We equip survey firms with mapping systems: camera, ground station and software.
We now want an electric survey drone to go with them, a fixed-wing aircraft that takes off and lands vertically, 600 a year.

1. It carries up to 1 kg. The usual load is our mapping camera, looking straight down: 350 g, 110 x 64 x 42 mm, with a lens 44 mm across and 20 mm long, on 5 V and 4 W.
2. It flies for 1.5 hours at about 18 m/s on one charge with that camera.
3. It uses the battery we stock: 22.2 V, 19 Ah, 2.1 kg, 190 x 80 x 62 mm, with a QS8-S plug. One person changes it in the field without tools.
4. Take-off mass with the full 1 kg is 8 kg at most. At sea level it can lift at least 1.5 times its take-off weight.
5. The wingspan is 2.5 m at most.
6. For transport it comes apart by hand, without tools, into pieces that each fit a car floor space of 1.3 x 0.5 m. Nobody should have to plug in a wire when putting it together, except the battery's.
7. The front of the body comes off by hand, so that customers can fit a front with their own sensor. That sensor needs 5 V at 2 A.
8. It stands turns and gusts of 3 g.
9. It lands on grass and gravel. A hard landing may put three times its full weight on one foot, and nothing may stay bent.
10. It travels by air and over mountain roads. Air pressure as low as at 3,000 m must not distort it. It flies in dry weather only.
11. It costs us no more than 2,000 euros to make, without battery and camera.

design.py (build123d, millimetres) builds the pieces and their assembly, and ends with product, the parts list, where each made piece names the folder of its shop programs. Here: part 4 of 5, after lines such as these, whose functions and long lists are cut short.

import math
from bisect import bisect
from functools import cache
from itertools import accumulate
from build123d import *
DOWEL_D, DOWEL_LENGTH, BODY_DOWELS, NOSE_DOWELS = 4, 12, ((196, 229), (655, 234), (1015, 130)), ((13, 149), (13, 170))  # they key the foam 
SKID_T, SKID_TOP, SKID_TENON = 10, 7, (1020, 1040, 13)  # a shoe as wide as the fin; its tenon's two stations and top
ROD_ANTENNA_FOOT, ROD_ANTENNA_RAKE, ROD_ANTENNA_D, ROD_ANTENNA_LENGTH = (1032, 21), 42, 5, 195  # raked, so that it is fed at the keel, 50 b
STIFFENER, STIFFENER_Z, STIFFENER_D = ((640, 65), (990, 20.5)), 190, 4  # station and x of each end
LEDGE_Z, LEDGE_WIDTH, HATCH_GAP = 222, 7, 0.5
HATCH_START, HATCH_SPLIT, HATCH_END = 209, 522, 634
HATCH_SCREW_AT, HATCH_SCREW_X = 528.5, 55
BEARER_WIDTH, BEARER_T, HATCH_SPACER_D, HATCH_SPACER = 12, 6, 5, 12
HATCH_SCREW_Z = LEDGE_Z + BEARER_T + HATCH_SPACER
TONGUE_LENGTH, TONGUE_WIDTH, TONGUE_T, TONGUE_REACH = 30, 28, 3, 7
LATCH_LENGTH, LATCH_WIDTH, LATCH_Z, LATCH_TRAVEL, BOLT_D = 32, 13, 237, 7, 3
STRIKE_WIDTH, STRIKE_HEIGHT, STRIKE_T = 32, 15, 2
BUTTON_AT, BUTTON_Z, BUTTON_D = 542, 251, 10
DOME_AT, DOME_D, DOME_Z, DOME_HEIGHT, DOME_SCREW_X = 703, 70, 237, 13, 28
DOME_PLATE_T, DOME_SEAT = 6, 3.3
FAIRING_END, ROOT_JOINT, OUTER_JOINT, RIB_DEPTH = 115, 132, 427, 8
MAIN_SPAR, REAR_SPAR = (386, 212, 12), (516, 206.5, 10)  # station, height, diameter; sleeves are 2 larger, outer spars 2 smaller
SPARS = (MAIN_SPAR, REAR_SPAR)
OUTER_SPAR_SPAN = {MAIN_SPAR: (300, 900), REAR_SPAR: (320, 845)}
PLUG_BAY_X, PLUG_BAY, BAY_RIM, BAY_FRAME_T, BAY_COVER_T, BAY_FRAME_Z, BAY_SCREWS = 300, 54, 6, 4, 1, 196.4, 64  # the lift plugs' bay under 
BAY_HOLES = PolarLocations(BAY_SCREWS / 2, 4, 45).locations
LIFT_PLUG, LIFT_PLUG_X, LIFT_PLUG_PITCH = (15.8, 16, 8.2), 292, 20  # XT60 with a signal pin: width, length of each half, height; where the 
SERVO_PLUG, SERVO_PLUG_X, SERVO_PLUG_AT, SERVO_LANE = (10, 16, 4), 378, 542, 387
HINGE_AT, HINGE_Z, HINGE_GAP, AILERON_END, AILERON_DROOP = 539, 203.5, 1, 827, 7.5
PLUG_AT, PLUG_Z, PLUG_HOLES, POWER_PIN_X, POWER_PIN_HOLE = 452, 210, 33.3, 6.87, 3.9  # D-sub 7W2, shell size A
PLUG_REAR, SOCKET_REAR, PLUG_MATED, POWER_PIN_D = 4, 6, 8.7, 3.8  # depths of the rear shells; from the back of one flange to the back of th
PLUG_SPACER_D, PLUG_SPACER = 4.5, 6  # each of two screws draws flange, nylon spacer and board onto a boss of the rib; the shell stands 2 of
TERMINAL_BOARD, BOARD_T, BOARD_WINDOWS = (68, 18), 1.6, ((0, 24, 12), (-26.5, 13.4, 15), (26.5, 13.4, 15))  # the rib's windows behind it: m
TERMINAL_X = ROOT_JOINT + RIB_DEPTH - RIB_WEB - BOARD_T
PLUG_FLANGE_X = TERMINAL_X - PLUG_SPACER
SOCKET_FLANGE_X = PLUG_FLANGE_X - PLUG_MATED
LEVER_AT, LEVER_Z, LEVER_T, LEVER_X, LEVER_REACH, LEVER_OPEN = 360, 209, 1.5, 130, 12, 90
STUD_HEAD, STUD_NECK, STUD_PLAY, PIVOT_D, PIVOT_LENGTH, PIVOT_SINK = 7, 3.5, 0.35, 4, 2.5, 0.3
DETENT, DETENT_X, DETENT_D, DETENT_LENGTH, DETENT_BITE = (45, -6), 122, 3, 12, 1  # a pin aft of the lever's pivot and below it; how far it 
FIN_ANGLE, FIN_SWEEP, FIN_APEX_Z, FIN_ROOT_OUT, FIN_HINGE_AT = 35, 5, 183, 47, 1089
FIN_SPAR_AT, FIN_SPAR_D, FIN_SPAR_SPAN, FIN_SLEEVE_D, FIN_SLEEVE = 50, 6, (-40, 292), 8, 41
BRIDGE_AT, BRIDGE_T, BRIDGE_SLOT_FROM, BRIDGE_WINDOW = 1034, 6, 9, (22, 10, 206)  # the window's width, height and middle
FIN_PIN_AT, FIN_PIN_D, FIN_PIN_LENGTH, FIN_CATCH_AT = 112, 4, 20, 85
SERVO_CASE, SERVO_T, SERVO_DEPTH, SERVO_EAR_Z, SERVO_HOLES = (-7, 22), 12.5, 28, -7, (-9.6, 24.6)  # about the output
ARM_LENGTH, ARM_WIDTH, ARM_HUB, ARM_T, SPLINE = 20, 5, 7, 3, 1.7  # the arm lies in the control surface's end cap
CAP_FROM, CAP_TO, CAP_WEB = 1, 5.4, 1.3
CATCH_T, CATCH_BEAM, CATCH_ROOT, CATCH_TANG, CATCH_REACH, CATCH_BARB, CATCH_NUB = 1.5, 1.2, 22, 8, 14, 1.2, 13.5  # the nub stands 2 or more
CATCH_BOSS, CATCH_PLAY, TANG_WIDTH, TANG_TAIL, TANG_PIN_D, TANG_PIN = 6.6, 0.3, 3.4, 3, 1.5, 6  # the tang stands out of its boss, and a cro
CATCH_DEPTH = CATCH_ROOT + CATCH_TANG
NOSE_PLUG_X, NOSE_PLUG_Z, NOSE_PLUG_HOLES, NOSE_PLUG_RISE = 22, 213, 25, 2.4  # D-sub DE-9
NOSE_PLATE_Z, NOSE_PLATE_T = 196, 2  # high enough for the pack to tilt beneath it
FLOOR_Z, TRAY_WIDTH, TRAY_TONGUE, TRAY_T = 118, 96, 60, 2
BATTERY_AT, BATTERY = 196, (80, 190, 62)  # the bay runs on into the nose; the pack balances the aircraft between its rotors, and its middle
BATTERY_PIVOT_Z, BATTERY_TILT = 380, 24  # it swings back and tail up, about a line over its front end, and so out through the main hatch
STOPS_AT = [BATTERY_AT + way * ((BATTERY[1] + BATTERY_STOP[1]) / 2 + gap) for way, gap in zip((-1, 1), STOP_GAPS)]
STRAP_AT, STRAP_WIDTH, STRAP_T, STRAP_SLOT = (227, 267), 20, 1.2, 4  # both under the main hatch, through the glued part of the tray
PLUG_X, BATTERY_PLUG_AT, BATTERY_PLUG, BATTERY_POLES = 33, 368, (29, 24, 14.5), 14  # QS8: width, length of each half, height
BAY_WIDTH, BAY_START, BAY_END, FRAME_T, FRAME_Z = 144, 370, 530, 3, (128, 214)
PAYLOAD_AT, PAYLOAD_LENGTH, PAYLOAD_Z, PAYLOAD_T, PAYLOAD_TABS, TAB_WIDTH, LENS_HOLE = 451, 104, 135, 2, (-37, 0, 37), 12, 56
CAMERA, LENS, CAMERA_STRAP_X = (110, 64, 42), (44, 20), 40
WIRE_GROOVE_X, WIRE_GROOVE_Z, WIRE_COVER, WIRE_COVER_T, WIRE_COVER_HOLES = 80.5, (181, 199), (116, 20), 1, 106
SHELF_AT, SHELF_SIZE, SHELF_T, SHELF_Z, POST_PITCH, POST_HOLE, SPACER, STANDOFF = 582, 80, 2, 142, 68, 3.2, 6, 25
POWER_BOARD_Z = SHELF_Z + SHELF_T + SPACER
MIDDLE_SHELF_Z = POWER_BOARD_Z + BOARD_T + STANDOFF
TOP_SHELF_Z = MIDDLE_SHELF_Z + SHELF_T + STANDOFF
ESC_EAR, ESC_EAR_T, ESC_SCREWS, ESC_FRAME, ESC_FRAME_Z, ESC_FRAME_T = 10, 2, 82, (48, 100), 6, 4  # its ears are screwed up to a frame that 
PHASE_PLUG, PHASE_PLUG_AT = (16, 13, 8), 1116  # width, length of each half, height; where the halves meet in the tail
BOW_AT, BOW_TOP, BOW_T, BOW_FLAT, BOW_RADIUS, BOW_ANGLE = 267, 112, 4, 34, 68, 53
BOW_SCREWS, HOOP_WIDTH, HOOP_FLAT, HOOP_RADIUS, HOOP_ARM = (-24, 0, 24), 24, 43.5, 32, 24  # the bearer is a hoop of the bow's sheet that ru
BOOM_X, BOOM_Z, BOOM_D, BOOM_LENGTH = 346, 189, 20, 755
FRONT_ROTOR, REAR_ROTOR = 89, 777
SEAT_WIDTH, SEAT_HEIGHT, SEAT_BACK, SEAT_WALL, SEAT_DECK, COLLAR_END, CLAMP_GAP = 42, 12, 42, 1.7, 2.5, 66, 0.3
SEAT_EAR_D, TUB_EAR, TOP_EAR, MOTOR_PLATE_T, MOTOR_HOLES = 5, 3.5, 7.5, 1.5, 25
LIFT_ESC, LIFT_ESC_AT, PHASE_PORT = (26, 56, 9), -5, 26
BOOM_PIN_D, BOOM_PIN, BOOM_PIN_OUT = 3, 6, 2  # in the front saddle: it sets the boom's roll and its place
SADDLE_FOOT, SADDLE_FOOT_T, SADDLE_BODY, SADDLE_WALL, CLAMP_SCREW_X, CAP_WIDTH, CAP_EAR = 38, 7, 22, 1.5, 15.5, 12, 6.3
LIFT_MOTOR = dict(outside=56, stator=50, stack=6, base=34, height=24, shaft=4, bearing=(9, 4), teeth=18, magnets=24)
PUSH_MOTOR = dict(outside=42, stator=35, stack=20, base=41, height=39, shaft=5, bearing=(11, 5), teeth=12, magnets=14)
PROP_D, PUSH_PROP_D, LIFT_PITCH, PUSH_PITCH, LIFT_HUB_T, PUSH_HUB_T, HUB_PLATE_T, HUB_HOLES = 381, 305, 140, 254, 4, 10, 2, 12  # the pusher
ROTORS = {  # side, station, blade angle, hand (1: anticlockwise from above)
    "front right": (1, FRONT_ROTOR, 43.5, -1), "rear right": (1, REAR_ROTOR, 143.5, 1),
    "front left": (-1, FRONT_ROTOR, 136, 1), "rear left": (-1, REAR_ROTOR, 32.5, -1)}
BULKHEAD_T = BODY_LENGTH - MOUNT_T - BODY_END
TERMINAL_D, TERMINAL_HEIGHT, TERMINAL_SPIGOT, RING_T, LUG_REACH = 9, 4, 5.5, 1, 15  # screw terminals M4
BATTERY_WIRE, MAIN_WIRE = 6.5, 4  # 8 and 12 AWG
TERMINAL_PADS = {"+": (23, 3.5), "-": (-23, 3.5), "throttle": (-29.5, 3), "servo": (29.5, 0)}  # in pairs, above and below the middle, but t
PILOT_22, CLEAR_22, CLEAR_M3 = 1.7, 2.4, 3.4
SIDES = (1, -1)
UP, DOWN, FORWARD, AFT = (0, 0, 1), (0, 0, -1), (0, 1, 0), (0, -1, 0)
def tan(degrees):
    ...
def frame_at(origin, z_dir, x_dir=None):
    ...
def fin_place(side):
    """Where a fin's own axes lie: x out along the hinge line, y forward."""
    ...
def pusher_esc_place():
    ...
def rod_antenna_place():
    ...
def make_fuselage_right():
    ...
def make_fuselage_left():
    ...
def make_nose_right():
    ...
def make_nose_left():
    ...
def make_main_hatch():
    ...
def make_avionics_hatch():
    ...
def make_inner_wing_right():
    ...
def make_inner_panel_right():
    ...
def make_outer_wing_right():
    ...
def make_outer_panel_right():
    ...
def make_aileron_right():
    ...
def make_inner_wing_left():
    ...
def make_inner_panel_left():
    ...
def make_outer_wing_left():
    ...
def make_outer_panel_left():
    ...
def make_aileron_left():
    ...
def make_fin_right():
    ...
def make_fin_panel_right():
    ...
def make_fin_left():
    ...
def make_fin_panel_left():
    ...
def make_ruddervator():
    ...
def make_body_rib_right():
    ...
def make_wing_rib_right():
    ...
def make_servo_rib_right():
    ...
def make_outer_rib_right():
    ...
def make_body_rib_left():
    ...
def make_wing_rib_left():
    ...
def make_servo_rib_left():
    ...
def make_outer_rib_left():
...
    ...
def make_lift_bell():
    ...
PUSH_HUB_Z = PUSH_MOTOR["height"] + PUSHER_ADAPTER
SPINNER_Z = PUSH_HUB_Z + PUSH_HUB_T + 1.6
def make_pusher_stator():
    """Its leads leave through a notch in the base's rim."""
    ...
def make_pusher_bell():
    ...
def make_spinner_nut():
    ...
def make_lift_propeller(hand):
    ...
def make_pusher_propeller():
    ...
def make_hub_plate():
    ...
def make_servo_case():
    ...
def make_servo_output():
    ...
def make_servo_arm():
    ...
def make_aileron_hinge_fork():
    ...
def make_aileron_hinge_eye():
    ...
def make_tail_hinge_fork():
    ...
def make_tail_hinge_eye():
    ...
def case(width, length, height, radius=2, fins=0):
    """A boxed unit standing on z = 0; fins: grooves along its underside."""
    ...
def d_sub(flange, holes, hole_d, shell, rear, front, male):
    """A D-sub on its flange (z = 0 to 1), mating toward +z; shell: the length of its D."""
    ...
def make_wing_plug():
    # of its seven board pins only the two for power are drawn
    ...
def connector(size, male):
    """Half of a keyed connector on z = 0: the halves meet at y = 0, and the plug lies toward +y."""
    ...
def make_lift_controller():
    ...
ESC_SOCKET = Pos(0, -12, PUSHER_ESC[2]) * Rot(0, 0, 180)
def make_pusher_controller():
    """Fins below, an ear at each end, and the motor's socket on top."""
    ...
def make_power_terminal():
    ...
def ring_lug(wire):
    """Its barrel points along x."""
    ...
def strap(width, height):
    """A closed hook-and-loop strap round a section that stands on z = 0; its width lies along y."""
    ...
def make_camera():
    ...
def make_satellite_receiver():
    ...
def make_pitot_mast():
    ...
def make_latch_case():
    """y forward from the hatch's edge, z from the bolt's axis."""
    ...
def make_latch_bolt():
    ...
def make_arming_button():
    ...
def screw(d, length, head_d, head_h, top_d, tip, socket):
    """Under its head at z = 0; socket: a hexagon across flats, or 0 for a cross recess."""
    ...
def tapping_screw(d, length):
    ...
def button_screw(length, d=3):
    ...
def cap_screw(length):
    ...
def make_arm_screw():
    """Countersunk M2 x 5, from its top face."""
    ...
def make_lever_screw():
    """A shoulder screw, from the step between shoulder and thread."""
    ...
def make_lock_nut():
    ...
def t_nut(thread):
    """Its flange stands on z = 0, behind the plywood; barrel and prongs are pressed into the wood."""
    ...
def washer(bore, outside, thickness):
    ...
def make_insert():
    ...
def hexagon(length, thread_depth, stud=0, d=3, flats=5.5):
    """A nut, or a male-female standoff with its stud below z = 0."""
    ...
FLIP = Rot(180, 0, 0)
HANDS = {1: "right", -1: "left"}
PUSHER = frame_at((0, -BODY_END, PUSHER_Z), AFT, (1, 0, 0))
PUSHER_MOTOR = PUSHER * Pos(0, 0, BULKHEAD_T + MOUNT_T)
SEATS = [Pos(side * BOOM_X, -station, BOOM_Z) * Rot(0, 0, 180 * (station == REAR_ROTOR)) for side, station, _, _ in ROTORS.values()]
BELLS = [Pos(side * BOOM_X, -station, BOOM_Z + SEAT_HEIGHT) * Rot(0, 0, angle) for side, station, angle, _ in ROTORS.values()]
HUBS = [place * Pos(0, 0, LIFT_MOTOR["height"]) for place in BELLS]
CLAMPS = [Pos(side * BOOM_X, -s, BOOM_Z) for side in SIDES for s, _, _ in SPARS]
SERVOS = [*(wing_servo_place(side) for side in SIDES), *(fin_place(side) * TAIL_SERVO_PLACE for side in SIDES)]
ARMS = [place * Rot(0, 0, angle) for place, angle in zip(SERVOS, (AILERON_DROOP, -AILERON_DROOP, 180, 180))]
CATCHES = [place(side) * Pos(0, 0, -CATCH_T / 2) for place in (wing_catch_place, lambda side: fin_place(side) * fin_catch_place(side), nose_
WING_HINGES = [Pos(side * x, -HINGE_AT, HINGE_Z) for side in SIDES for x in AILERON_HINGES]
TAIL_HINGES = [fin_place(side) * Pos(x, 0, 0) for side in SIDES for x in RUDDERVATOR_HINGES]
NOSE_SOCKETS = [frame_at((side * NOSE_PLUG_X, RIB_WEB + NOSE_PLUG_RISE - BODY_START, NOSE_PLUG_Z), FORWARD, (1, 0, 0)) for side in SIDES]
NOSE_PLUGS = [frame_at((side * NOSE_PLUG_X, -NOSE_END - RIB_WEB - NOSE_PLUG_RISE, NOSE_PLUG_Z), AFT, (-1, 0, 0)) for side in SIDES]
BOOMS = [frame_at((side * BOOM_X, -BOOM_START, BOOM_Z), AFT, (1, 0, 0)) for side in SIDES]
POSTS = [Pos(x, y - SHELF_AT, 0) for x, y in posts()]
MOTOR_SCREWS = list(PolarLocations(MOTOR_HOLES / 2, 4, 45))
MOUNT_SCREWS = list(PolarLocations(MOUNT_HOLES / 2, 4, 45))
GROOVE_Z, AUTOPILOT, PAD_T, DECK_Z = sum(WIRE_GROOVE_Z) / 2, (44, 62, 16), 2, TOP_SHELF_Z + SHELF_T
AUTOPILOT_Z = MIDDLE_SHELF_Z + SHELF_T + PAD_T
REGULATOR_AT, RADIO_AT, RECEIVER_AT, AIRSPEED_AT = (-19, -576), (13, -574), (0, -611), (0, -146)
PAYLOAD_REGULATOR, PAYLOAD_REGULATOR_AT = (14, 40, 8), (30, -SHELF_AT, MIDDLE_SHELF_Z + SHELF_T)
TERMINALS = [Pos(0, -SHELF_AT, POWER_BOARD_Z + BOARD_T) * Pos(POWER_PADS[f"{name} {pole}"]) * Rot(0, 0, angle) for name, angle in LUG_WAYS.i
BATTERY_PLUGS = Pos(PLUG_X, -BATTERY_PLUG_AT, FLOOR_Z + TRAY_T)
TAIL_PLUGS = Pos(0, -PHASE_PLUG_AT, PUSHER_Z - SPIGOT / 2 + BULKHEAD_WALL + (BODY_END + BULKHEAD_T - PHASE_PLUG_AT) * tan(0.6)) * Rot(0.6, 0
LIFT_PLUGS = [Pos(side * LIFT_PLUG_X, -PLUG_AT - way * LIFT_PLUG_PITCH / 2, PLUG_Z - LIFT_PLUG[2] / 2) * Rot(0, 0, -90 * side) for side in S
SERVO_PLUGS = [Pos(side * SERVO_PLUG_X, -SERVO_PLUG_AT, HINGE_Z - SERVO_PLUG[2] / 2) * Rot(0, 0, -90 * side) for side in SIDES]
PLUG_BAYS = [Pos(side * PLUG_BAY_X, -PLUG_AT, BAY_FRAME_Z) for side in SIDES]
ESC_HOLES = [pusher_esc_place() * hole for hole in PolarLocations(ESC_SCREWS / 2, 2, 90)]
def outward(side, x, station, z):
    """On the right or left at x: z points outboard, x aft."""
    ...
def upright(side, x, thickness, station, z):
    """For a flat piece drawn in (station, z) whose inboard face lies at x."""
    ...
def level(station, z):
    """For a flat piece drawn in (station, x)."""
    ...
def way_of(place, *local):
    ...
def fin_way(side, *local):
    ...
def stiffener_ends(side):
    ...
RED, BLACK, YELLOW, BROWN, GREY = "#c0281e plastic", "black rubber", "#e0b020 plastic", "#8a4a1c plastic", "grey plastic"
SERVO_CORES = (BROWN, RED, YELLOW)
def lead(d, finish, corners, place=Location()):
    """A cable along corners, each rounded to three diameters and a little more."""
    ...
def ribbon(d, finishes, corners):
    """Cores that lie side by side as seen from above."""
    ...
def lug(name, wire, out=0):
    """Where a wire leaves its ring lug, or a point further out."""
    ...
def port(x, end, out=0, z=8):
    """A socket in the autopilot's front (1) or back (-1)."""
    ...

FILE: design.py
def wing_leads(side):
    """From the power board and the autopilot to one wing's socket, and from its terminal board to controllers, motors and servo."""
    name, board_x = HANDS[side], TERMINAL_X + BOARD_T

    def flipped(*corners):
        return [(side * x, -station, z) for x, station, z in corners]

    leads = []
    for start, d, colour, z, way in (([lug(name + " +", MAIN_WIRE, out) for out in (0, 13)], MAIN_WIRE, RED, GROOVE_Z + 5.5, 1),
                                     ([lug(name + " -", MAIN_WIRE, out) for out in (0, 22)], MAIN_WIRE, BLACK, GROOVE_Z - 5.5, -1),
                                     ([port(side * 20, 1), port(side * 20, 1, 12)], 3, GREY, GROOVE_Z, 0)):
        at = PLUG_AT + way * 7
        wall = WIRE_GROOVE_X - d / 2 - 0.4
        entry = {0: [(50, 539, z), (wall, 539, z)], 1: [(62, 560, z), (wall, 542, z)], -1: [(71, 560, z), (wall, 542, z)]}[way]
        leads.append(lead(d, colour, start + flipped(*entry, (wall, at + (PLUG_Z - z) / tan(36), z), (wall, at, PLUG_Z), (SOCKET_FLANGE_X - SOCKET_REAR, at, PLUG_Z))))
    socket, plug = LIFT_PLUG_X - LIFT_PLUG[1], LIFT_PLUG_X + LIFT_PLUG[1]
    for way, station, seat in ((-1, FRONT_ROTOR, SEATS[2 * (side < 0)]), (1, REAR_ROTOR, SEATS[1 + 2 * (side < 0)])):
        esc_end, esc_top = station - way * (LIFT_ESC[1] / 2 - LIFT_ESC_AT), SEAT_WALL - SEAT_HEIGHT + LIFT_ESC[2]
        for pin, d, colour, lane, pole, k in (("+", 2.8, RED, 16.2, 3.6, 1), ("-", 2.8, BLACK, -13.6, -3.6, -1), ("throttle", 1.5, YELLOW, -16.4, -6.4, 0)):
            at, z, x = PLUG_AT + TERMINAL_PADS[pin][0], PLUG_Z + way * TERMINAL_PADS[pin][1], BOOM_X + k * 3.2
            cup_at, drop = PLUG_AT + way * LIFT_PLUG_PITCH / 2 + pole, PLUG_AT + way * 5.5 + pole * 0.8
            leads += [lead(d, colour, flipped((board_x, at, z), (board_x + 12, at, z), (board_x + 32, PLUG_AT + lane, z), (socket - 36, cup_at, z), (socket - 14, cup_at, PLUG_Z), (socket, cup_at, PLUG_Z))),
                      lead(d, colour, flipped((plug, cup_at, PLUG_Z), (plug + 6, cup_at, PLUG_Z), (plug + 22, drop, PLUG_Z), (x, drop, PLUG_Z), (x, drop, BOOM_Z - 3.5), (x, esc_end, BOOM_Z - 3.5)))]
        leads += [lead(2.8, BLACK, [(k * 3.4, -PHASE_PORT, esc_top), (k * 3.4, -PHASE_PORT, SEAT_HEIGHT + 2.5), (k * 3.4, -16.6, SEAT_HEIGHT + 2.5)], seat) for k in (-1, 0, 1)]
    start, at, loop = PLUG_AT + TERMINAL_PADS["servo"][0], PLUG_AT + 23, SERVO_PLUG_X - SERVO_PLUG[1] - 5.5
    return leads + ribbon(1.2, SERVO_CORES, flipped(
        (board_x, start, PLUG_Z), (board_x + 14, start, PLUG_Z), (board_x + 34, at, PLUG_Z), (SERVO_LANE, at, PLUG_Z), (SERVO_LANE, 505, PLUG_Z + 3.6), (SERVO_LANE, 518.5, PLUG_Z + 3.7), (SERVO_LANE, 525, HINGE_Z + 2), (SERVO_LANE, 531.5, HINGE_Z),
        (loop, 531.5, HINGE_Z), (loop, SERVO_PLUG_AT, HINGE_Z), (SERVO_PLUG_X - SERVO_PLUG[1], SERVO_PLUG_AT, HINGE_Z))) + ribbon(1.2, SERVO_CORES, flipped(
            (SERVO_PLUG_X + SERVO_PLUG[1], SERVO_PLUG_AT, HINGE_Z), (OUTER_JOINT - SERVO_DEPTH, SERVO_PLUG_AT, HINGE_Z)))


# ================================================================ lists for the product
def copies(name, *numbers):
    return [f"{name}-{n}" for n in numbers]


def nth(name, k, count):
    """The k-th set (from 1) of count copies."""
    return copies(name, *range((k - 1) * count + 1, k * count + 1))


def put(names, way=None, travel=20, **more):
    step = {"put": [names] if isinstance(names, str) else names, **more}
    return {**step, "from": list(way), "travel": travel} if way else step


def group(name, *steps):
    return {"group": name, "steps": list(steps)}


def lift_motor(k):
    return [f"Lift stator-{k}", f"Lift winding-{k}", f"Lift bell-{k}", *nth("Lift bearing", k, 2)]


def servo(k):
    return [f"Servo case-{k}", f"Servo output-{k}"]


def fuselage_order():
    """The harness is soldered on the bench and laid into the open halves; whatever goes in later is plugged or screwed to it."""
    right, left, below = (1, 0, 0), (-1, 0, 0), way_of(pusher_esc_place(), 0, 0, -1)
    steps = []
    for k, side in enumerate(SIDES, 1):
        out, inward, hand = (side, 0, 0), (-side, 0, 0), HANDS[side]
        steps += [group(f"{hand} side frame", put(f"Side frame-{k}"), put(f"Wire cover-{k}", inward), put(nth("Cover screw", k, 2), inward), put(nth("Cover nut", k, 2), out)),
                  group(f"{hand} body rib", put(f"Body rib {hand}-1"), put([f"Lever insert-{k}", f"Detent pin-{k}"], out), put(f"Root lever-{k}", out), put(f"Lever washer-{k}", out),
                        put(f"Lever screw-{k}", out), put(f"Wing socket-{k}", out), put(nth("Socket screw", k, 2), out)),
                  group(f"{hand} fin socket", put(f"Fin socket {hand}-1"), put(f"Fin sleeve-{k}", fin_way(side, -1, 0, 0)))]
    steps += [
        group("centre box", put("Payload plate-1"), put("@right side frame", right), put("@left side frame", left), put(["Main body sleeve-1", "Rear body sleeve-1"], UP)),
        group("lower shelf", put("Lower shelf-1"), put(nth("Spacer", 1, 4), UP), put(nth("Spacer nut", 1, 4), DOWN)),
        group("tray", put("Battery tray-1"), put([*nth("Battery stop", 1, 2), "Battery socket-1"], UP)),
        group("hatch bearer", put("Hatch bearer-1"), put(nth("Hatch insert", 1, 2), UP)), group("bulkhead", put("Bulkhead-1"), put(nth("Mount insert", 1, 4), AFT)),
        group("power board", put("Power board-1"), put(nth("Power terminal", 1, 8), UP)),
        group("controller frame", put("Controller frame-1"), put(nth("Controller nut", 1, 2), way_of(pusher_esc_place(), 0, 0, 1))),
        group("pusher controller", put("Pusher controller-1"), put("Phase plug-1", way_of(pusher_esc_place(), 0, -1, 0))),
        group("tail plugs", put("Phase socket-1"), put("Phase plug-2", way_of(TAIL_PLUGS, 0, 1, 0))),
        group("right half", put("Fuselage right-1"), put("Stiffener-1", left, 80)),
        group("body frame", put("Body frame-1"), put(nth("Nose socket", 1, 2), FORWARD), put(nth("Nose plug screw", 1, 4), FORWARD)),
        group("pusher", put(["Pusher stator-1", "Pusher winding-1", "Pusher bell-1", *nth("Pusher bearing", 1, 2)]), put("Pusher mount-1", FORWARD), put(nth("Pusher screw", 1, 4), FORWARD)),
        put("Fuselage left-1"), put(["Stiffener-2", *nth("Dowel", 1, 3)], right, 80), put("Bow bearer-1", right, 100),
        put("@centre box", right, 150), put("@lower shelf", right, 90), put("@tray", path=[[0, 0, 15], [0, 330, 0]]),
        put("@controller frame", right, 30), put(["Tail bridge-1", "Rod antenna-1", "Skid-1"], right, 30), put("@right half", right, 150),
        put("@pusher controller", below, 35), put(nth("Controller screw", 1, 2), below),
        put("@body frame", FORWARD, 120), put("@right body rib", right, 30), put("@left body rib", left, 30), put("@bulkhead", AFT, 30), put("Strike-1", UP),
        put("Landing bow-1", DOWN, 30), put(nth("Bow screw", 1, 3), DOWN), put("@tail plugs", way_of(TAIL_PLUGS, 0, 1, 0), 40), put("@pusher", AFT), put(nth("Mount screw", 1, 4), AFT, 60)]
    for k, side in enumerate(SIDES, 1):
        out = fin_way(side, 1, 0, 0)
        steps += [put(f"@{HANDS[side]} fin socket", out, 50), put(servo(2 + k), out, 35), put(nth("Servo screw", 2 + k, 2), out), put(f"Servo arm-{2 + k}", out), put(f"Arm screw-{2 + k}", out)]
    return steps + [
        put("@power board", UP, 110), put(nth("Standoff", 1, 4), UP, 110), put(nth("Terminal guard", 1, 4), UP, 110),
        put([*nth("Battery lug", 1, 2), *nth("Ring lug", 1, 6)], UP, 110), put(nth("Terminal screw", 1, 8), UP, 110),
        put("Shelf-1", UP, 85), put(["Damping pad-1", "Payload regulator-1"], UP, 80), put("Autopilot-1", UP, 80),
        put(nth("Standoff", 2, 4), UP, 85), put("Shelf-2", UP, 55), put(nth("Shelf screw", 1, 4), UP, 55), put(["Regulator-1", "Radio-1", "Receiver-1"], UP, 50),
        put("@hatch bearer", UP, 35), put("Antenna plate-1", UP), put("Satellite receiver-1", UP), put("Antenna cover-1", UP), put(nth("Antenna screw", 1, 2), UP),
        put("Main spar-1", right, 580), put("Rear spar-1", right, 580)]


def pinned_catch(n):
    place = CATCHES[n - 1]
    return put(f"Catch-{n}", way_of(place, 1, 0, 0), 40), put(f"Tang pin-{n}", way_of(place, 0, 0, 1), 8)


def wing_order(k, side):
    """The leads are soldered to the terminal board on the bench, and laid in with their sockets before the under-panel is glued on.

    The wing plug is soldered once it is screwed down, through the rib's middle window, so that its joints carry no load.
    Each saddle is bonded to its sleeve on the bench, in a jig: it is turned as glue is injected, until a bead stands all round both mouths.
    The jig's dummy boom stays clamped in both saddles while the sleeves are glued into the wing.
    Glue is kept out of the under-panels' vent grooves and the ribs' vent holes.
    """
    out, inward, hand = (side, 0, 0), (-side, 0, 0), HANDS[side]
    span, root = fin_way(side, 1, 0, 0), fin_way(side, -1, 0, 0)
    behind, under, seats, steps = fin_way(side, 0, -1, 0), fin_way(side, 0, 0, -side), (2 * k - 1, 2 * k), []
    for n in seats:
        steps += [group(f"seat top {n}", put(f"Seat top-{n}"), put(lift_motor(n), UP), put(f"Motor plate-{n}", DOWN), put(nth("Motor screw", n, 4), DOWN)),
                  group(f"seat tub {n}", put(f"Seat tub-{n}"), put(f"Lift controller-{n}", UP))]
    return steps + [
        group(f"{hand} boom", put(f"Boom-{k}"), put(f"Port edging-{k}", UP),
              *(step for n in seats for step in (put(f"@seat top {n}", UP), put(f"@seat tub {n}", DOWN), put(nth("Seat screw", n, 6), DOWN)))),
        group(f"{hand} front saddle", put(f"Front saddle-{k}"), put(f"Boom pin-{k}", DOWN)),
        group(f"{hand} main sleeve", put(f"Main wing sleeve-{k}"), put(f"@{hand} front saddle", out, 100)),
        group(f"{hand} rear sleeve", put(f"Rear wing sleeve-{k}"), put(f"Rear saddle-{k}", out, 100)),
        group(f"{hand} wing rib", put(f"Wing rib {hand}-1"), put(f"Stud nut-{k}", out), put(f"Latch stud-{k}", inward),
              put(f"Terminal board-{k}", inward), put(nth("Plug spacer", k, 2), inward), put(f"Wing plug-{k}", inward), put(nth("Board screw", k, 2), inward, 25)),
        group(f"{hand} servo rib", put(f"Servo rib {hand}-1"), *pinned_catch(k)),
        group(f"{hand} bay frame", put(f"Bay frame-{k}"), put(nth("Bay nut", k, 4), UP)),
        group(f"{hand} servo plugs", put(f"Servo socket-{k}"), put(f"Servo plug-{k}", out)),
        group(f"{hand} inner wing", put(f"Inner wing {hand}-1"), put(f"@{hand} main sleeve", DOWN, 35), put(f"@{hand} rear sleeve", DOWN, 35),
              put(f"@{hand} wing rib", inward, 25), put(f"@{hand} servo rib", out, 40), put(nth("Lift socket", k, 2), DOWN), put(f"Inner panel {hand}-1", DOWN, 35), put(f"@{hand} bay frame", DOWN),
              put(f"@{hand} servo plugs", out, 75), put(servo(k), out, 35), put(nth("Servo screw", k, 2), out), put(f"Servo arm-{k}", out), put(f"Arm screw-{k}", out),
              put(f"@{hand} boom", DOWN, 60), put(nth("Boom cap", k, 2), DOWN), put(nth("Clamp screw", k, 4), DOWN),
              put(nth("Lift plug", k, 2), path=[[side * 9, 0, 0], [0, 0, -30]]), put(f"Bay cover-{k}", DOWN), put(nth("Bay screw", k, 4), DOWN)),
        group(f"{hand} aileron", put(f"Aileron {hand}-1"), put(f"Aileron cap-{k}", inward)),
        group(f"{hand} outer wing", put(f"Outer wing {hand}-1"), put([f"Main outer spar-{k}", f"Rear outer spar-{k}"], DOWN), put(f"Outer panel {hand}-1", DOWN),
              put(f"Outer rib {hand}-1", inward, 150), put(f"@{hand} aileron", AFT, 40),
              *(put([f"Aileron hinge fork-{n}", f"Aileron hinge eye-{n}"], UP) for n in range(3 * k - 2, 3 * k + 1))),
        group(f"{hand} fin rib", put(f"Fin rib-{k}"), put(f"Fin pin-{k}", root), *pinned_catch(2 + k)),
        group(f"{hand} ruddervator", put(f"Ruddervator-{k}"), put(f"Ruddervator cap-{k}", root)),
        group(f"{hand} fin", put(f"Fin {hand}-1"), put(f"Fin spar-{k}", under), put(f"Fin panel {hand}-1", under), put(f"@{hand} fin rib", root, 75),
              *(put([f"Tail hinge fork-{n}", f"Tail hinge eye-{n}"], behind, 25) for n in range(3 * k - 2, 3 * k + 1)), put(f"@{hand} ruddervator", behind, 25)),
        put(f"@{hand} inner wing", out, 310),  # the root lever stands open as the wing slides on, and is then shut over its stud
        put(f"@{hand} outer wing", out, 135), put(f"@{hand} fin", span, 50)]


def closing_order():
    lift = [step for n in range(1, 5) for step in (put(LIFT_PROPELLERS[n - 1], UP), put(f"Hub plate-{n}", UP), put(nth("Hub screw", n, 2), UP))]
    return [
        put("Camera-1", UP, 150), put(nth("Camera strap", 1, 2), in_place="threaded"),
        group("nose plate", put("Nose plate-1"), put("Airspeed sensor-1", UP)),
        group("nose frame", put("Nose frame-1"), *pinned_catch(5), *pinned_catch(6), put(nth("Nose plug", 1, 2), AFT, 35), put(nth("Nose plug screw", 2, 4), AFT), put("Pitot mast-1", UP)),
        group("nose", put("Nose left-1"), put(copies("Dowel", 4, 5), (1, 0, 0)), put("@nose plate", (1, 0, 0), 60), put("Nose right-1", (1, 0, 0), 60), put("@nose frame", AFT, 35)),
        put("@nose", FORWARD, 110),
        put("Battery-1", turn={"at": [0, BATTERY[1] / 2 - BATTERY_AT, BATTERY_PIVOT_Z], "axis": [-1, 0, 0], "angle": BATTERY_TILT}, path=[[0, -36, 16], [0, -70, 120]]),
        put(nth("Battery strap", 1, 2), in_place="threaded"), put("Battery plug-1", path=[[0, 13, 0], [0, 0, 140]]),
        group("avionics hatch", put("Avionics hatch-1"), put("Hatch tongue-2", DOWN), put(nth("Hatch spacer", 1, 2), DOWN), put("Arming button-1", UP)),
        put("@avionics hatch", turn={"at": [0, -HATCH_END, 249], "axis": [1, 0, 0], "angle": 18}, path=[[0, 8, 3], [0, 0, 40]]), put(nth("Hatch screw", 1, 2), UP, 25),
        group("main hatch", put("Main hatch-1"), put("Hatch tongue-1", DOWN), put(["Latch case-1", "Latch bolt-1"], UP)),
        put("@main hatch", turn={"at": [0, -HATCH_SPLIT, 253], "axis": [1, 0, 0], "angle": 15}, path=[[0, 6, 2], [0, 0, 50]]),
        *lift, put("Pusher propeller-1", AFT, 30), put("Pusher washer-1", AFT), put("Spinner nut-1", AFT)]


LIFT_PROPELLERS = ["Clockwise propeller-1", "Anticlockwise propeller-1", "Anticlockwise propeller-2", "Clockwise propeller-2"]  # in the order of ROTORS


def glued(first, *others):
    return [[first, other, "glue"] for other in others]


def joins():
    pairs = [*glued("Fuselage right-1", "Fuselage left-1"), *glued("Nose right-1", "Nose left-1"),
             *glued("Battery tray-1", "Battery socket-1", *nth("Battery stop", 1, 2)), *glued("Power board-1", *nth("Terminal guard", 1, 4)),
             *([nut, "Controller frame-1", "press"] for nut in nth("Controller nut", 1, 2)),
             *([terminal, "Power board-1", "solder"] for terminal in nth("Power terminal", 1, 8)),
             *([f"Tang pin-{n}", f"Catch-{n}", "glue"] for n in range(1, 7)),
             *glued("Main hatch-1", "Hatch tongue-1", "Latch case-1"), *glued("Avionics hatch-1", "Hatch tongue-2", "Arming button-1", *nth("Hatch spacer", 1, 2)),
             *glued("Nose frame-1", "Pitot mast-1", "Catch-5", "Catch-6"),
             # these and the lift controllers are stuck on with foam tape, and peel off to be changed
             *glued("Antenna plate-1", "Satellite receiver-1"), *glued("Damping pad-1", "Shelf-1", "Autopilot-1"), *glued("Shelf-2", "Regulator-1", "Radio-1", "Receiver-1"),
             *glued("Nose plate-1", "Airspeed sensor-1"), *glued("Shelf-1", "Payload regulator-1"),
             # plugs are held by their sprung contacts, and pulled out by hand
             ["Battery plug-1", "Battery socket-1", "press"], ["Phase plug-1", "Pusher controller-1", "press"], ["Phase plug-2", "Phase socket-1", "press"],
             *([f"{name} plug-{n}", f"{name} socket-{n}", "press"] for name, count in (("Lift", 4), ("Servo", 2)) for n in range(1, count + 1)),
             ["Phase socket-1", "Bulkhead-1", "rests"],  # it hangs on its leads, as the servos' sockets do, and is drawn out to be unplugged
             ["Latch bolt-1", "Strike-1", "snap"],  # the bolt is drawn back by its knob, and its spring shoots it into the strike
             *([f"{held} strap-{n}", f"{held}-1", "tie"] for n in (1, 2) for held in ("Battery", "Camera")),  # closed by hook and loop
             # knurled inserts, these and the levers', are melted in
             *([insert, host, "press"] for name, host, count in (("Hatch", "Hatch bearer-1", 2), ("Mount", "Bulkhead-1", 4)) for insert in nth(f"{name} insert", 1, count))]
    for k, side in enumerate(SIDES, 1):
        hand, hinges = HANDS[side], range(3 * k - 2, 3 * k + 1)
        sleeves = (f"Main wing sleeve-{k}", f"Rear wing sleeve-{k}")
        pairs += [
            *glued(f"Fuselage {hand}-1", "Body frame-1", f"Body rib {hand}-1", f"Fin socket {hand}-1", "Bulkhead-1", f"Side frame-{k}", "Main body sleeve-1", "Rear body sleeve-1",
                   "Battery tray-1", "Bow bearer-1", "Hatch bearer-1", "Lower shelf-1", "Antenna plate-1", "Strike-1", "Skid-1", "Rod antenna-1", f"Stiffener-{k}", "Controller frame-1",
                   "Tail bridge-1", *nth("Dowel", 1, 3)),
            *glued(f"Side frame-{k}", "Payload plate-1", "Main body sleeve-1", "Rear body sleeve-1"),
            *([nut, f"{frame} frame-{k}", "press"] for frame, nuts in (("Side", nth("Cover nut", k, 2)), ("Bay", nth("Bay nut", k, 4))) for nut in nuts),
            *glued(f"Body rib {hand}-1", "Main body sleeve-1", "Rear body sleeve-1", f"Detent pin-{k}"),
            *glued(f"Fin sleeve-{k}", f"Fin socket {hand}-1", "Tail bridge-1"), *glued(f"Boom-{k}", f"Port edging-{k}"),
            *glued(f"Nose {hand}-1", "Nose frame-1", "Nose plate-1", *copies("Dowel", 4, 5)),
            *glued(f"Inner wing {hand}-1", f"Inner panel {hand}-1", f"Wing rib {hand}-1", f"Servo rib {hand}-1", *sleeves, *nth("Lift socket", k, 2)),
            *glued(f"Bay frame-{k}", f"Inner panel {hand}-1"), [f"Servo socket-{k}", f"Inner panel {hand}-1", "rests"],
            *glued(f"Wing rib {hand}-1", *sleeves), *glued(f"Servo rib {hand}-1", *sleeves, f"Catch-{k}"),
            *glued(f"Front saddle-{k}", sleeves[0], f"Boom pin-{k}"), *glued(f"Rear saddle-{k}", sleeves[1]),
            *glued(f"Outer wing {hand}-1", f"Outer panel {hand}-1", f"Outer rib {hand}-1", f"Main outer spar-{k}", f"Rear outer spar-{k}", *copies("Aileron hinge fork", *hinges)),
            *glued(f"Outer rib {hand}-1", f"Main outer spar-{k}", f"Rear outer spar-{k}"),
            *glued(f"Aileron {hand}-1", f"Aileron cap-{k}", *copies("Aileron hinge eye", *hinges)),
            *glued(f"Fin {hand}-1", f"Fin panel {hand}-1", f"Fin spar-{k}", f"Fin rib-{k}", *copies("Tail hinge fork", *hinges)),
            *glued(f"Fin rib-{k}", f"Fin spar-{k}", f"Fin pin-{k}", f"Catch-{2 + k}"),
            *glued(f"Ruddervator-{k}", f"Ruddervator cap-{k}", *copies("Tail hinge eye", *hinges)),
            # the catches snap home, and let go when their nubs are pressed 1 mm
            [f"Catch-{k}", f"Outer rib {hand}-1", "snap"], [f"Catch-{2 + k}", f"Fin socket {hand}-1", "snap"], [f"Catch-{4 + k}", "Body frame-1", "snap"],
            [f"Lever insert-{k}", f"Body rib {hand}-1", "press"], [f"Wing plug-{k}", f"Terminal board-{k}", "solder"],
            *([f"Boom cap-{n}", f"Boom-{k}", "clamp"] for n in (2 * k - 1, 2 * k)), *([f"Seat tub-{n}", f"Boom-{k}", "clamp"] for n in (2 * k - 1, 2 * k)),
            *([f"Lift controller-{n}", f"Seat tub-{n}", "glue"] for n in (2 * k - 1, 2 * k))]
    return pairs


def made(material, finish, *names):
    return {name: {"folder": name.lower().replace(" ", "_"), "material": material, "finish": finish} for name in names}


def bought(what, grams, finish="black plastic", **more):
    return {"bought": what, "grams": grams, "finish": finish, **more}


def carbon(d, length, wall=1, what="tube"):
    grams = round(math.pi * wall * (d - wall) * length * 1.55e-3)
    return bought(f"carbon fibre {what} {d} x {d - 2 * wall}, {length:g} long" if what == "tube" else f"carbon fibre {what} {d}, {length:g} long", grams, CARBON, material="carbon fibre")


def both(*names):
    return [f"{name} {hand}" for name in names for hand in HANDS.values()]


def tapped(d, pitch, *holes, male=False):
    return [{"male": male, "d": d, "pitch": pitch, "from": list(a), "to": list(b)} for a, b in holes]


WHITE, DARK, CARBON = "#f4f4f2 plastic", "#1c1c1e plastic", "#2a2a2c plastic"
LIFT_MOTOR_NAME, PUSH_MOTOR_NAME = "brushless outrunner motor 5006, 450 rpm/V, 22.2 V 600 W", "brushless outrunner motor 3520, 500 rpm/V, 22.2 V 1100 W"
SERVO_NAME = "digital metal-gear servo 29 x 12.5 x 30, 6 V, 0.35 N m"
BASE_THREADS = tapped(3, 0.5, *((place.position, place.position + Vector(0, 0, MOTOR_BASE)) for place in MOTOR_SCREWS))
BODY_SLEEVE, WING_SLEEVE, CENTRE_SPAR = 2 * ROOT_JOINT - 1, OUTER_JOINT - ROOT_JOINT - 1, 2 * OUTER_JOINT - 1
MAIN_OUTER, REAR_OUTER = (end - start for start, end in OUTER_SPAR_SPAN.values())
STIFFENER_LENGTH = round(math.dist(*STIFFENER))

if __name__ == "__main__":
    (main_at, main_z, main_d), (rear_at, rear_z, rear_d) = SPARS

    m2x6, m2_nut, m3_nut = screw(2, 6, 4, 1.6, 2.4, 0.24, 0), t_nut(2), t_nut(3)
    screw_22, long_screw_22, insert, guard = tapping_screw(2.2, 9.5), tapping_screw(2.2, 16), make_insert(), make_terminal_guard()
    m3x6, m3x8, m3x10, m3x16, m3x12, nut = *map(button_screw, (6, 8, 10, 16)), cap_screw(12), hexagon(2.4, 2.4)
    fin_rib, ruddervator, catch, boom, shelf_plate = make_fin_rib(), make_ruddervator(), make_catch(), make_boom(), make_shelf()
    seat_top, seat_tub, motor_plate, hub_plate, boom_cap = make_seat_top(), make_seat_tub(), make_motor_plate(), make_hub_plate(), make_boom_cap()
    lift_stator, lift_winding, lift_bell, lift_bearing = stator(**LIFT_MOTOR), winding(**LIFT_MOTOR), make_lift_bell(), motor_bearing(**LIFT_MOTOR)
    clockwise, anticlockwise = make_lift_propeller(-1), make_lift_propeller(1)
    servo_case, servo_output, standoff = make_servo_case(), make_servo_output(), hexagon(STANDOFF, 8, 6)
    wing_fork, wing_eye, tail_fork, tail_eye = make_aileron_hinge_fork(), make_aileron_hinge_eye(), make_tail_hinge_fork(), make_tail_hinge_eye()
    wing_socket, wing_plug = d_sub(39.2, PLUG_HOLES, 3.1, 24.7, SOCKET_REAR, 6, False), make_wing_plug()
    nose_socket, nose_plug = (d_sub(30.8, NOSE_PLUG_HOLES, 3.1, 16.3, 7, 6, male) for male in (False, True))
    pivot_seat = LEVER_X - PIVOT_SINK

    assembly = Compound(children=[
        # fuselage
        Location() * make_fuselage_right(),  # Fuselage right-1
        Location() * make_fuselage_left(),  # Fuselage left-1
        *[outward(1, -DOWEL_LENGTH / 2, s, z) * tube(DOWEL_D, DOWEL_LENGTH, 0) for s, z in BODY_DOWELS + NOSE_DOWELS],  # Dowel
        Location() * make_main_hatch(),  # Main hatch-1
        Location() * make_avionics_hatch(),  # Avionics hatch-1
        *[Pos(0, TONGUE_LENGTH / 2 - TONGUE_REACH - s, LEDGE_Z - TONGUE_T) * make_hatch_tongue() for s in (HATCH_SPLIT, HATCH_END)],  # Hatch tongue
        Pos(0, -HATCH_SCREW_AT, LEDGE_Z) * make_hatch_bearer(),  # Hatch bearer-1
        *[Pos(side * HATCH_SCREW_X, -HATCH_SCREW_AT, LEDGE_Z + BEARER_T) * insert for side in SIDES],  # Hatch insert
        *[Pos(side * HATCH_SCREW_X, -HATCH_SCREW_AT, LEDGE_Z + BEARER_T) * washer(3.2, HATCH_SPACER_D, HATCH_SPACER) for side in SIDES],  # Hatch spacer
        *[Pos(side * HATCH_SCREW_X, -HATCH_SCREW_AT, HATCH_SCREW_Z) * m3x16 for side in SIDES],  # Hatch screw
        Pos(0, -HATCH_START, LATCH_Z) * make_latch_case(),  # Latch case-1
        Pos(0, -HATCH_START, LATCH_Z) * make_latch_bolt(),  # Latch bolt-1
        frame_at((0, HATCH_GAP + STRIKE_T - HATCH_START, LATCH_Z), AFT, (1, 0, 0)) * make_strike(),  # Strike-1
        Pos(0, -BUTTON_AT, BUTTON_Z) * make_arming_button(),  # Arming button-1
        Pos(0, -DOME_AT, DOME_Z - DOME_PLATE_T) * make_antenna_plate(),  # Antenna plate-1
        Pos(0, -DOME_AT, DOME_Z) * make_satellite_receiver(),  # Satellite receiver-1
        Pos(0, -DOME_AT, DOME_Z) * make_antenna_cover(),  # Antenna cover-1
        *[Pos(side * DOME_SCREW_X, -DOME_AT, DOME_Z + DOME_SEAT) * screw_22 for side in SIDES],  # Antenna screw
        *[frame_at(a, b - a) * tube(STIFFENER_D, STIFFENER_LENGTH, 0) for a, b in map(stiffener_ends, SIDES)],  # Stiffener
        rod_antenna_place() * tube(ROD_ANTENNA_D, ROD_ANTENNA_LENGTH, 0),  # Rod antenna-1
        upright(1, -SKID_T / 2, SKID_T, SKID_TENON[0], 0) * make_skid(),  # Skid-1
        Pos(0, -BOW_AT, 0) * make_landing_bow(),  # Landing bow-1
        Pos(0, -BOW_AT, BOW_TOP) * make_bow_bearer(),  # Bow bearer-1
        *[Pos(x, -BOW_AT, BOW_TOP - BOW_T) * FLIP * m3x8 for x in BOW_SCREWS],  # Bow screw
        # nose
        Location() * make_nose_right(),  # Nose right-1
        Location() * make_nose_left(),  # Nose left-1
        Location() * make_nose_frame(),  # Nose frame-1
        Location() * make_body_frame(),  # Body frame-1
        level(0, NOSE_PLATE_Z) * make_nose_plate(),  # Nose plate-1
        Pos(*AIRSPEED_AT, NOSE_PLATE_Z + NOSE_PLATE_T) * case(22, 18, 8, 1),  # Airspeed sensor-1
        Location() * make_pitot_mast(),  # Pitot mast-1
        *[place * nose_socket for place in NOSE_SOCKETS],  # Nose socket
        *[place * nose_plug for place in NOSE_PLUGS],  # Nose plug
        *[place * Pos(way * NOSE_PLUG_HOLES / 2, 0, 1) * screw_22 for place in NOSE_SOCKETS + NOSE_PLUGS for way in SIDES],  # Nose plug screw
        # battery and payload bays
        level(0, FLOOR_Z) * make_battery_tray(),  # Battery tray-1
        *[Pos(0, -s, FLOOR_Z + TRAY_T) * make_battery_stop() for s in STOPS_AT],  # Battery stop
        Pos(0, -BATTERY_AT, FLOOR_Z + TRAY_T) * case(*BATTERY, 4),  # Battery-1
        *[Pos(0, -s, FLOOR_Z) * strap(BATTERY[0], BATTERY[2] + TRAY_T) for s in STRAP_AT],  # Battery strap
        BATTERY_PLUGS * connector(BATTERY_PLUG, True),  # Battery plug-1
        BATTERY_PLUGS * connector(BATTERY_PLUG, False),  # Battery socket-1
        *[upright(side, BAY_WIDTH / 2, FRAME_T, PAYLOAD_AT, PAYLOAD_Z) * make_side_frame() for side in SIDES],  # Side frame
        *[upright(side, BAY_WIDTH / 2 - WIRE_COVER_T, WIRE_COVER_T, PAYLOAD_AT, GROOVE_Z) * make_wire_cover() for side in SIDES],  # Wire cover
        *[outward(side, BAY_WIDTH / 2 - WIRE_COVER_T, PAYLOAD_AT + way * WIRE_COVER_HOLES / 2, GROOVE_Z) * FLIP * m2x6 for side in SIDES for way in SIDES],  # Cover screw
        *[outward(side, BAY_WIDTH / 2 + FRAME_T, PAYLOAD_AT + way * WIRE_COVER_HOLES / 2, GROOVE_Z) * m2_nut for side in SIDES for way in SIDES],  # Cover nut
        Pos(0, -PAYLOAD_AT, PAYLOAD_Z) * make_payload_plate(),  # Payload plate-1
        Pos(0, -PAYLOAD_AT, PAYLOAD_Z + PAYLOAD_T) * make_camera(),  # Camera-1
        *[Pos(side * CAMERA_STRAP_X, -PAYLOAD_AT, PAYLOAD_Z) * Rot(0, 0, 90) * strap(CAMERA[1], CAMERA[2] + PAYLOAD_T) for side in SIDES],  # Camera strap
        # avionics bay
        level(SHELF_AT, SHELF_Z) * make_lower_shelf(),  # Lower shelf-1
        *[level(SHELF_AT, z) * shelf_plate for z in (MIDDLE_SHELF_Z, TOP_SHELF_Z)],  # Shelf
        *[post * Pos(0, 0, SHELF_Z + SHELF_T) * hexagon(SPACER, SPACER - 0.5, 6) for post in POSTS],  # Spacer
        *[post * Pos(0, 0, SHELF_Z - 2.4) * nut for post in POSTS],  # Spacer nut
        *[post * Pos(0, 0, z - STANDOFF) * standoff for z in (MIDDLE_SHELF_Z, TOP_SHELF_Z) for post in POSTS],  # Standoff
        *[post * Pos(0, 0, DECK_Z) * m3x6 for post in POSTS],  # Shelf screw
        Pos(0, -SHELF_AT, POWER_BOARD_Z) * make_power_board(),  # Power board-1
        *[place * make_power_terminal() for place in TERMINALS],  # Power terminal
        *[Pos((plus.position + minus.position) / 2) * Rot(plus.orientation) * guard for plus, minus in zip(TERMINALS[::2], TERMINALS[1::2])],  # Terminal guard
        *[place * Pos(0, 0, TERMINAL_HEIGHT) * ring_lug(BATTERY_WIRE) for place in TERMINALS[:2]],  # Battery lug
        *[place * Pos(0, 0, TERMINAL_HEIGHT) * ring_lug(MAIN_WIRE) for place in TERMINALS[2:]],  # Ring lug
        *[place * Pos(0, 0, TERMINAL_HEIGHT + RING_T) * button_screw(6, 4) for place in TERMINALS],  # Terminal screw
        Pos(0, -SHELF_AT, AUTOPILOT_Z - PAD_T) * case(AUTOPILOT[0] - 2, AUTOPILOT[1] - 2, PAD_T, 1),  # Damping pad-1
        Pos(0, -SHELF_AT, AUTOPILOT_Z) * case(*AUTOPILOT, 4),  # Autopilot-1
        Pos(*REGULATOR_AT, DECK_Z) * case(22, 44, 11),  # Regulator-1
        Pos(PAYLOAD_REGULATOR_AT) * case(*PAYLOAD_REGULATOR),  # Payload regulator-1
        Pos(*RADIO_AT, DECK_Z) * case(30, 48, 11),  # Radio-1
        Pos(*RECEIVER_AT, DECK_Z) * case(36, 18, 8),  # Receiver-1
        # wing roots
        Location() * make_body_rib_right(),  # Body rib right-1
        Location() * make_body_rib_left(),  # Body rib left-1
        Location() * make_wing_rib_right(),  # Wing rib right-1
        Location() * make_wing_rib_left(),  # Wing rib left-1
        outward(1, -BODY_SLEEVE / 2, main_at, main_z) * tube(main_d + 2, BODY_SLEEVE),  # Main body sleeve-1
        outward(1, -BODY_SLEEVE / 2, rear_at, rear_z) * tube(rear_d + 2, BODY_SLEEVE),  # Rear body sleeve-1
        outward(1, -CENTRE_SPAR / 2, main_at, main_z) * tube(main_d, CENTRE_SPAR),  # Main spar-1
        outward(1, -CENTRE_SPAR / 2, rear_at, rear_z) * tube(rear_d, CENTRE_SPAR),  # Rear spar-1
        *[upright(side, LEVER_X, LEVER_T, LEVER_AT, LEVER_Z) * make_root_lever() for side in SIDES],  # Root lever
        *[outward(side, DETENT_X, LEVER_AT + DETENT[0], LEVER_Z + DETENT[1]) * tube(DETENT_D, DETENT_LENGTH, 0) for side in SIDES],  # Detent pin
        *[outward(side, pivot_seat, LEVER_AT, LEVER_Z) * insert for side in SIDES],  # Lever insert
        *[outward(side, LEVER_X + LEVER_T, LEVER_AT, LEVER_Z) * washer(4.2, 8, PIVOT_LENGTH - PIVOT_SINK - LEVER_T) for side in SIDES],  # Lever washer
        *[outward(side, pivot_seat, LEVER_AT, LEVER_Z) * make_lever_screw() for side in SIDES],  # Lever screw
        *[outward(side, ROOT_JOINT + 2, LEVER_AT + LEVER_REACH, LEVER_Z) * FLIP * make_latch_stud() for side in SIDES],  # Latch stud
        *[outward(side, ROOT_JOINT + RIB_DEPTH, LEVER_AT + LEVER_REACH, LEVER_Z) * Rot(0, 0, 30) * make_lock_nut() for side in SIDES],  # Stud nut
        *[outward(side, SOCKET_FLANGE_X, PLUG_AT, PLUG_Z) * wing_socket for side in SIDES],  # Wing socket
        *[outward(side, SOCKET_FLANGE_X + 1, PLUG_AT + way * PLUG_HOLES / 2, PLUG_Z) * screw_22 for side in SIDES for way in SIDES],  # Socket screw
        *[outward(side, PLUG_FLANGE_X, PLUG_AT, PLUG_Z) * Rot(0, 180, 0) * wing_plug for side in SIDES],  # Wing plug
        *[outward(side, TERMINAL_X, PLUG_AT, PLUG_Z) * make_terminal_board() for side in SIDES],  # Terminal board
        *[outward(side, PLUG_FLANGE_X, PLUG_AT + way * PLUG_HOLES / 2, PLUG_Z) * washer(CLEAR_22, PLUG_SPACER_D, PLUG_SPACER) for side in SIDES for way in SIDES],  # Plug spacer
        *[outward(side, PLUG_FLANGE_X - 1, PLUG_AT + way * PLUG_HOLES / 2, PLUG_Z) * FLIP * long_screw_22 for side in SIDES for way in SIDES],  # Board screw
        # wings
        Location() * make_inner_wing_right(),  # Inner wing right-1
        Location() * make_inner_wing_left(),  # Inner wing left-1
        Location() * make_inner_panel_right(),  # Inner panel right-1
        Location() * make_inner_panel_left(),  # Inner panel left-1
        *[place * make_bay_frame() for place in PLUG_BAYS],  # Bay frame
        *[place * Pos(0, 0, -BAY_COVER_T) * make_bay_cover() for place in PLUG_BAYS],  # Bay cover
        *[place * hole * Pos(0, 0, -BAY_COVER_T) * FLIP * m2x6 for place in PLUG_BAYS for hole in BAY_HOLES],  # Bay screw
        *[place * hole * Pos(0, 0, BAY_FRAME_T) * m2_nut for place in PLUG_BAYS for hole in BAY_HOLES],  # Bay nut
        *[place * connector(LIFT_PLUG, False) for place in LIFT_PLUGS],  # Lift socket
        *[place * connector(LIFT_PLUG, True) for place in LIFT_PLUGS],  # Lift plug
        *[place * connector(SERVO_PLUG, False) for place in SERVO_PLUGS],  # Servo socket
        *[place * connector(SERVO_PLUG, True) for place in SERVO_PLUGS],  # Servo plug
        *[outward(side, ROOT_JOINT + 0.5, main_at, main_z) * tube(main_d + 2, WING_SLEEVE) for side in SIDES],  # Main wing sleeve
        *[outward(side, ROOT_JOINT + 0.5, rear_at, rear_z) * tube(rear_d + 2, WING_SLEEVE) for side in SIDES],  # Rear wing sleeve
        Location() * make_servo_rib_right(),  # Servo rib right-1
        Location() * make_servo_rib_left(),  # Servo rib left-1
        Location() * make_outer_rib_right(),  # Outer rib right-1
        Location() * make_outer_rib_left(),  # Outer rib left-1
        Location() * make_outer_wing_right(),  # Outer wing right-1
        Location() * make_outer_wing_left(),  # Outer wing left-1
        Location() * make_outer_panel_right(),  # Outer panel right-1
        Location() * make_outer_panel_left(),  # Outer panel left-1
        *[outward(side, OUTER_SPAR_SPAN[MAIN_SPAR][0], main_at, main_z) * tube(main_d - 2, MAIN_OUTER) for side in SIDES],  # Main outer spar
        *[outward(side, OUTER_SPAR_SPAN[REAR_SPAR][0], rear_at, rear_z) * tube(rear_d - 2, REAR_OUTER) for side in SIDES],  # Rear outer spar
        Location() * make_aileron_right(),  # Aileron right-1
        Location() * make_aileron_left(),  # Aileron left-1
        *[place * make_aileron_cap() for place in ARMS[:2]],  # Aileron cap
        *[place * wing_fork for place in WING_HINGES],  # Aileron hinge fork
        *[place * wing_eye for place in WING_HINGES],  # Aileron hinge eye
        # tail
        fin_place(1) * make_fin_socket_right(),  # Fin socket right-1
        fin_place(-1) * make_fin_socket_left(),  # Fin socket left-1
        *[fin_place(side) * frame_at((-0.5, FIN_SPAR_AT, 0), (-1, 0, 0)) * tube(FIN_SLEEVE_D, FIN_SLEEVE) for side in SIDES],  # Fin sleeve
        frame_at((0, -BRIDGE_AT, FIN_APEX_Z), AFT, (1, 0, 0)) * make_tail_bridge(),  # Tail bridge-1
        fin_place(1) * make_fin_right(),  # Fin right-1
        fin_place(-1) * make_fin_left(),  # Fin left-1
        fin_place(1) * make_fin_panel_right(),  # Fin panel right-1
        fin_place(-1) * make_fin_panel_left(),  # Fin panel left-1
        *[fin_place(side) * fin_rib for side in SIDES],  # Fin rib
        *[fin_place(side) * FIN_SPAR_PLACE * tube(FIN_SPAR_D, FIN_SPAR_SPAN[1] - FIN_SPAR_SPAN[0]) for side in SIDES],  # Fin spar
        *[fin_place(side) * frame_at((-FIN_PIN_LENGTH / 2, FIN_PIN_AT, 0), (1, 0, 0)) * tube(FIN_PIN_D, FIN_PIN_LENGTH, 0) for side in SIDES],  # Fin pin
        *[fin_place(side) * ruddervator for side in SIDES],  # Ruddervator
        *[place * make_ruddervator_cap() for place in ARMS[2:]],  # Ruddervator cap
        *[place * tail_fork for place in TAIL_HINGES],  # Tail hinge fork
        *[place * tail_eye for place in TAIL_HINGES],  # Tail hinge eye
        # servos and catches: wings, then tail, then nose
        *[place * servo_case for place in SERVOS],  # Servo case
        *[place * servo_output for place in ARMS],  # Servo output
        *[place * make_servo_arm() for place in ARMS],  # Servo arm
        *[place * Pos(0, 0, CAP_FROM + ARM_T) * make_arm_screw() for place in ARMS],  # Arm screw
        *[place * Pos(x, 0, SERVO_EAR_Z + 1.5) * screw_22 for place in SERVOS for x in SERVO_HOLES],  # Servo screw
        *[place * catch for place in CATCHES],  # Catch
        *[place * Pos(-CATCH_DEPTH - TANG_PIN_D / 2, 0, (CATCH_T - TANG_PIN) / 2) * tube(TANG_PIN_D, TANG_PIN, 0) for place in CATCHES],  # Tang pin
        # booms and lift rotors
        *[place * boom for place in BOOMS],  # Boom
        *[place * make_port_edging() for place in BOOMS],  # Port edging
        *[place * make_front_saddle() for place in CLAMPS[::2]],  # Front saddle
        *[place * Pos(0, 0, BOOM_D / 2 - BOOM_PIN_OUT) * tube(BOOM_PIN_D, BOOM_PIN, 0) for place in CLAMPS[::2]],  # Boom pin
        *[place * make_rear_saddle() for place in CLAMPS[1::2]],  # Rear saddle
        *[place * boom_cap for place in CLAMPS],  # Boom cap
        *[place * Pos(way * CLAMP_SCREW_X, 0, -CAP_EAR) * FLIP * m3x12 for place in CLAMPS for way in SIDES],  # Clamp screw
        *[place * seat_top for place in SEATS],  # Seat top
        *[place * Rot(0, 180, 0) * seat_tub for place in SEATS],  # Seat tub
        *[place * Pos(x, y, -TUB_EAR) * FLIP * screw_22 for place in SEATS for x, y in seat_screws()],  # Seat screw
        *[place * Pos(0, LIFT_ESC_AT, SEAT_WALL - SEAT_HEIGHT) * make_lift_controller() for place in SEATS],  # Lift controller
        *[place * Pos(0, 0, SEAT_HEIGHT - SEAT_DECK - MOTOR_PLATE_T) * motor_plate for place in SEATS],  # Motor plate
        *[place * Pos(0, 0, SEAT_HEIGHT - SEAT_DECK - MOTOR_PLATE_T) * hole * FLIP * m3x8 for place in SEATS for hole in MOTOR_SCREWS],  # Motor screw
        *[place * Pos(0, 0, SEAT_HEIGHT) * lift_stator for place in SEATS],  # Lift stator
        *[place * Pos(0, 0, SEAT_HEIGHT) * lift_winding for place in SEATS],  # Lift winding
        *[place * seat * lift_bearing for place in BELLS for seat in bearing_places(**LIFT_MOTOR)],  # Lift bearing
        *[place * lift_bell for place in BELLS],  # Lift bell
        *[place * clockwise for place, rotor in zip(HUBS, ROTORS.values()) if rotor[3] < 0],  # Clockwise propeller
        *[place * anticlockwise for place, rotor in zip(HUBS, ROTORS.values()) if rotor[3] > 0],  # Anticlockwise propeller
        *[place * Pos(0, 0, LIFT_HUB_T) * hub_plate for place in HUBS],  # Hub plate
        *[place * Pos(way * HUB_HOLES / 2, 0, LIFT_HUB_T + HUB_PLATE_T) * m3x10 for place in HUBS for way in SIDES],  # Hub screw
        # pusher
        pusher_esc_place() * make_pusher_controller(),  # Pusher controller-1
        pusher_esc_place() * Pos(0, 0, ESC_FRAME_Z) * make_controller_frame(),  # Controller frame-1
        *[hole * Pos(0, 0, ESC_FRAME_Z - ESC_EAR_T) * FLIP * m3x8 for hole in ESC_HOLES],  # Controller screw
        *[hole * Pos(0, 0, ESC_FRAME_Z + ESC_FRAME_T) * m3_nut for hole in ESC_HOLES],  # Controller nut
        *[place * connector(PHASE_PLUG, True) for place in (pusher_esc_place() * ESC_SOCKET, TAIL_PLUGS)],  # Phase plug
        TAIL_PLUGS * connector(PHASE_PLUG, False),  # Phase socket-1
        PUSHER * make_bulkhead(),  # Bulkhead-1
        PUSHER * Pos(0, 0, BULKHEAD_T) * make_pusher_mount(),  # Pusher mount-1
        *[PUSHER * Pos(0, 0, BULKHEAD_T) * hole * insert for hole in MOUNT_SCREWS],  # Mount insert
        *[PUSHER_MOTOR * hole * m3x8 for hole in MOUNT_SCREWS],  # Mount screw
        *[PUSHER * Pos(0, 0, BULKHEAD_T) * hole * FLIP * m3x6 for hole in MOTOR_SCREWS],  # Pusher screw
        PUSHER_MOTOR * make_pusher_stator(),  # Pusher stator-1
        PUSHER_MOTOR * winding(**PUSH_MOTOR),  # Pusher winding-1
        *[PUSHER_MOTOR * seat * motor_bearing(**PUSH_MOTOR) for seat in bearing_places(**PUSH_MOTOR)],  # Pusher bearing
        PUSHER_MOTOR * make_pusher_bell(),  # Pusher bell-1
        PUSHER_MOTOR * Pos(0, 0, PUSH_HUB_Z + PUSH_HUB_T) * FLIP * make_pusher_propeller(),  # Pusher propeller-1
        PUSHER_MOTOR * Pos(0, 0, PUSH_HUB_Z + PUSH_HUB_T) * washer(6.4, 12, 1.6),  # Pusher washer-1
        PUSHER_MOTOR * Pos(0, 0, SPINNER_Z) * make_spinner_nut(),  # Spinner nut-1
    ])

    hub_top, (nose_x, nose_y) = LIFT_MOTOR["height"], finger_nose()
    surfaces = {f"{hand} {surface}": k + 2 * n for n, surface in enumerate(("aileron", "ruddervator")) for k, hand in enumerate(HANDS.values(), 1)}
    hover = {f"{name} rotor": hand for name, (_, _, _, hand) in ROTORS.items()}

    product = {
        "name": "Fixed-wing VTOL survey drone",
        "yearly": 600,

        "pieces": {
            # the foam is EPO
            **made("foam", WHITE, *both("Fuselage", "Nose", "Inner wing", "Inner panel", "Outer wing", "Outer panel", "Aileron", "Fin", "Fin panel"), "Main hatch", "Avionics hatch", "Ruddervator"),
            **made("ASA", DARK, *both("Body rib", "Wing rib", "Servo rib", "Outer rib", "Fin socket"), "Fin rib", "Aileron cap", "Ruddervator cap", "Nose frame", "Body frame", "Antenna cover"),
            **made("PA6-GF30", DARK, "Seat top", "Seat tub"), **made("PA6-GF30", WHITE, "Bulkhead"), **made("PA6-GF30 V0", DARK, "Terminal guard"),
            **made("aluminium 7075-T6", "black anodised aluminium", "Landing bow"),
            "Bow bearer": {"folder": "bow_bearer", "material": "aluminium 7075-T6", "finish": "black anodised aluminium", "threads": tapped(3, 0.5, *(((x, 0, 0), (x, 0, BOW_T)) for x in BOW_SCREWS))},
            **made("ABS", DARK, "Wire cover", "Nose plate", "Hatch bearer", "Hatch tongue", "Strike", "Skid", "Battery stop"), **made("ABS", WHITE, "Bay cover"),
            **made("PC", DARK, "Battery tray", "Payload plate"), **made("plywood", "plywood", "Side frame", "Lower shelf", "Shelf", "Controller frame", "Bay frame", "Antenna plate", "Tail bridge"),
            **made("aluminium 6061-T6", "black anodised aluminium", "Front saddle", "Rear saddle", "Boom cap", "Motor plate", "Pusher mount"),
            **made("stainless spring steel 301", "stainless steel", "Catch"), **made("stainless spring steel 301", "blackened steel", "Root lever"),
            **made("FR4", "black plastic", "Power board", "Terminal board"),
            "Latch stud": {"folder": "latch_stud", "material": "stainless steel 303", "finish": "stainless steel", "threads": tapped(3, 0.5, ((0, 0, -STUD_THREAD), (0, 0, -2)), male=True)},
            # carbon tubes come cut to length, the booms with their ports and holes; each bore is 0.1 over its name
            "Main body sleeve": carbon(main_d + 2, BODY_SLEEVE), "Rear body sleeve": carbon(rear_d + 2, BODY_SLEEVE),
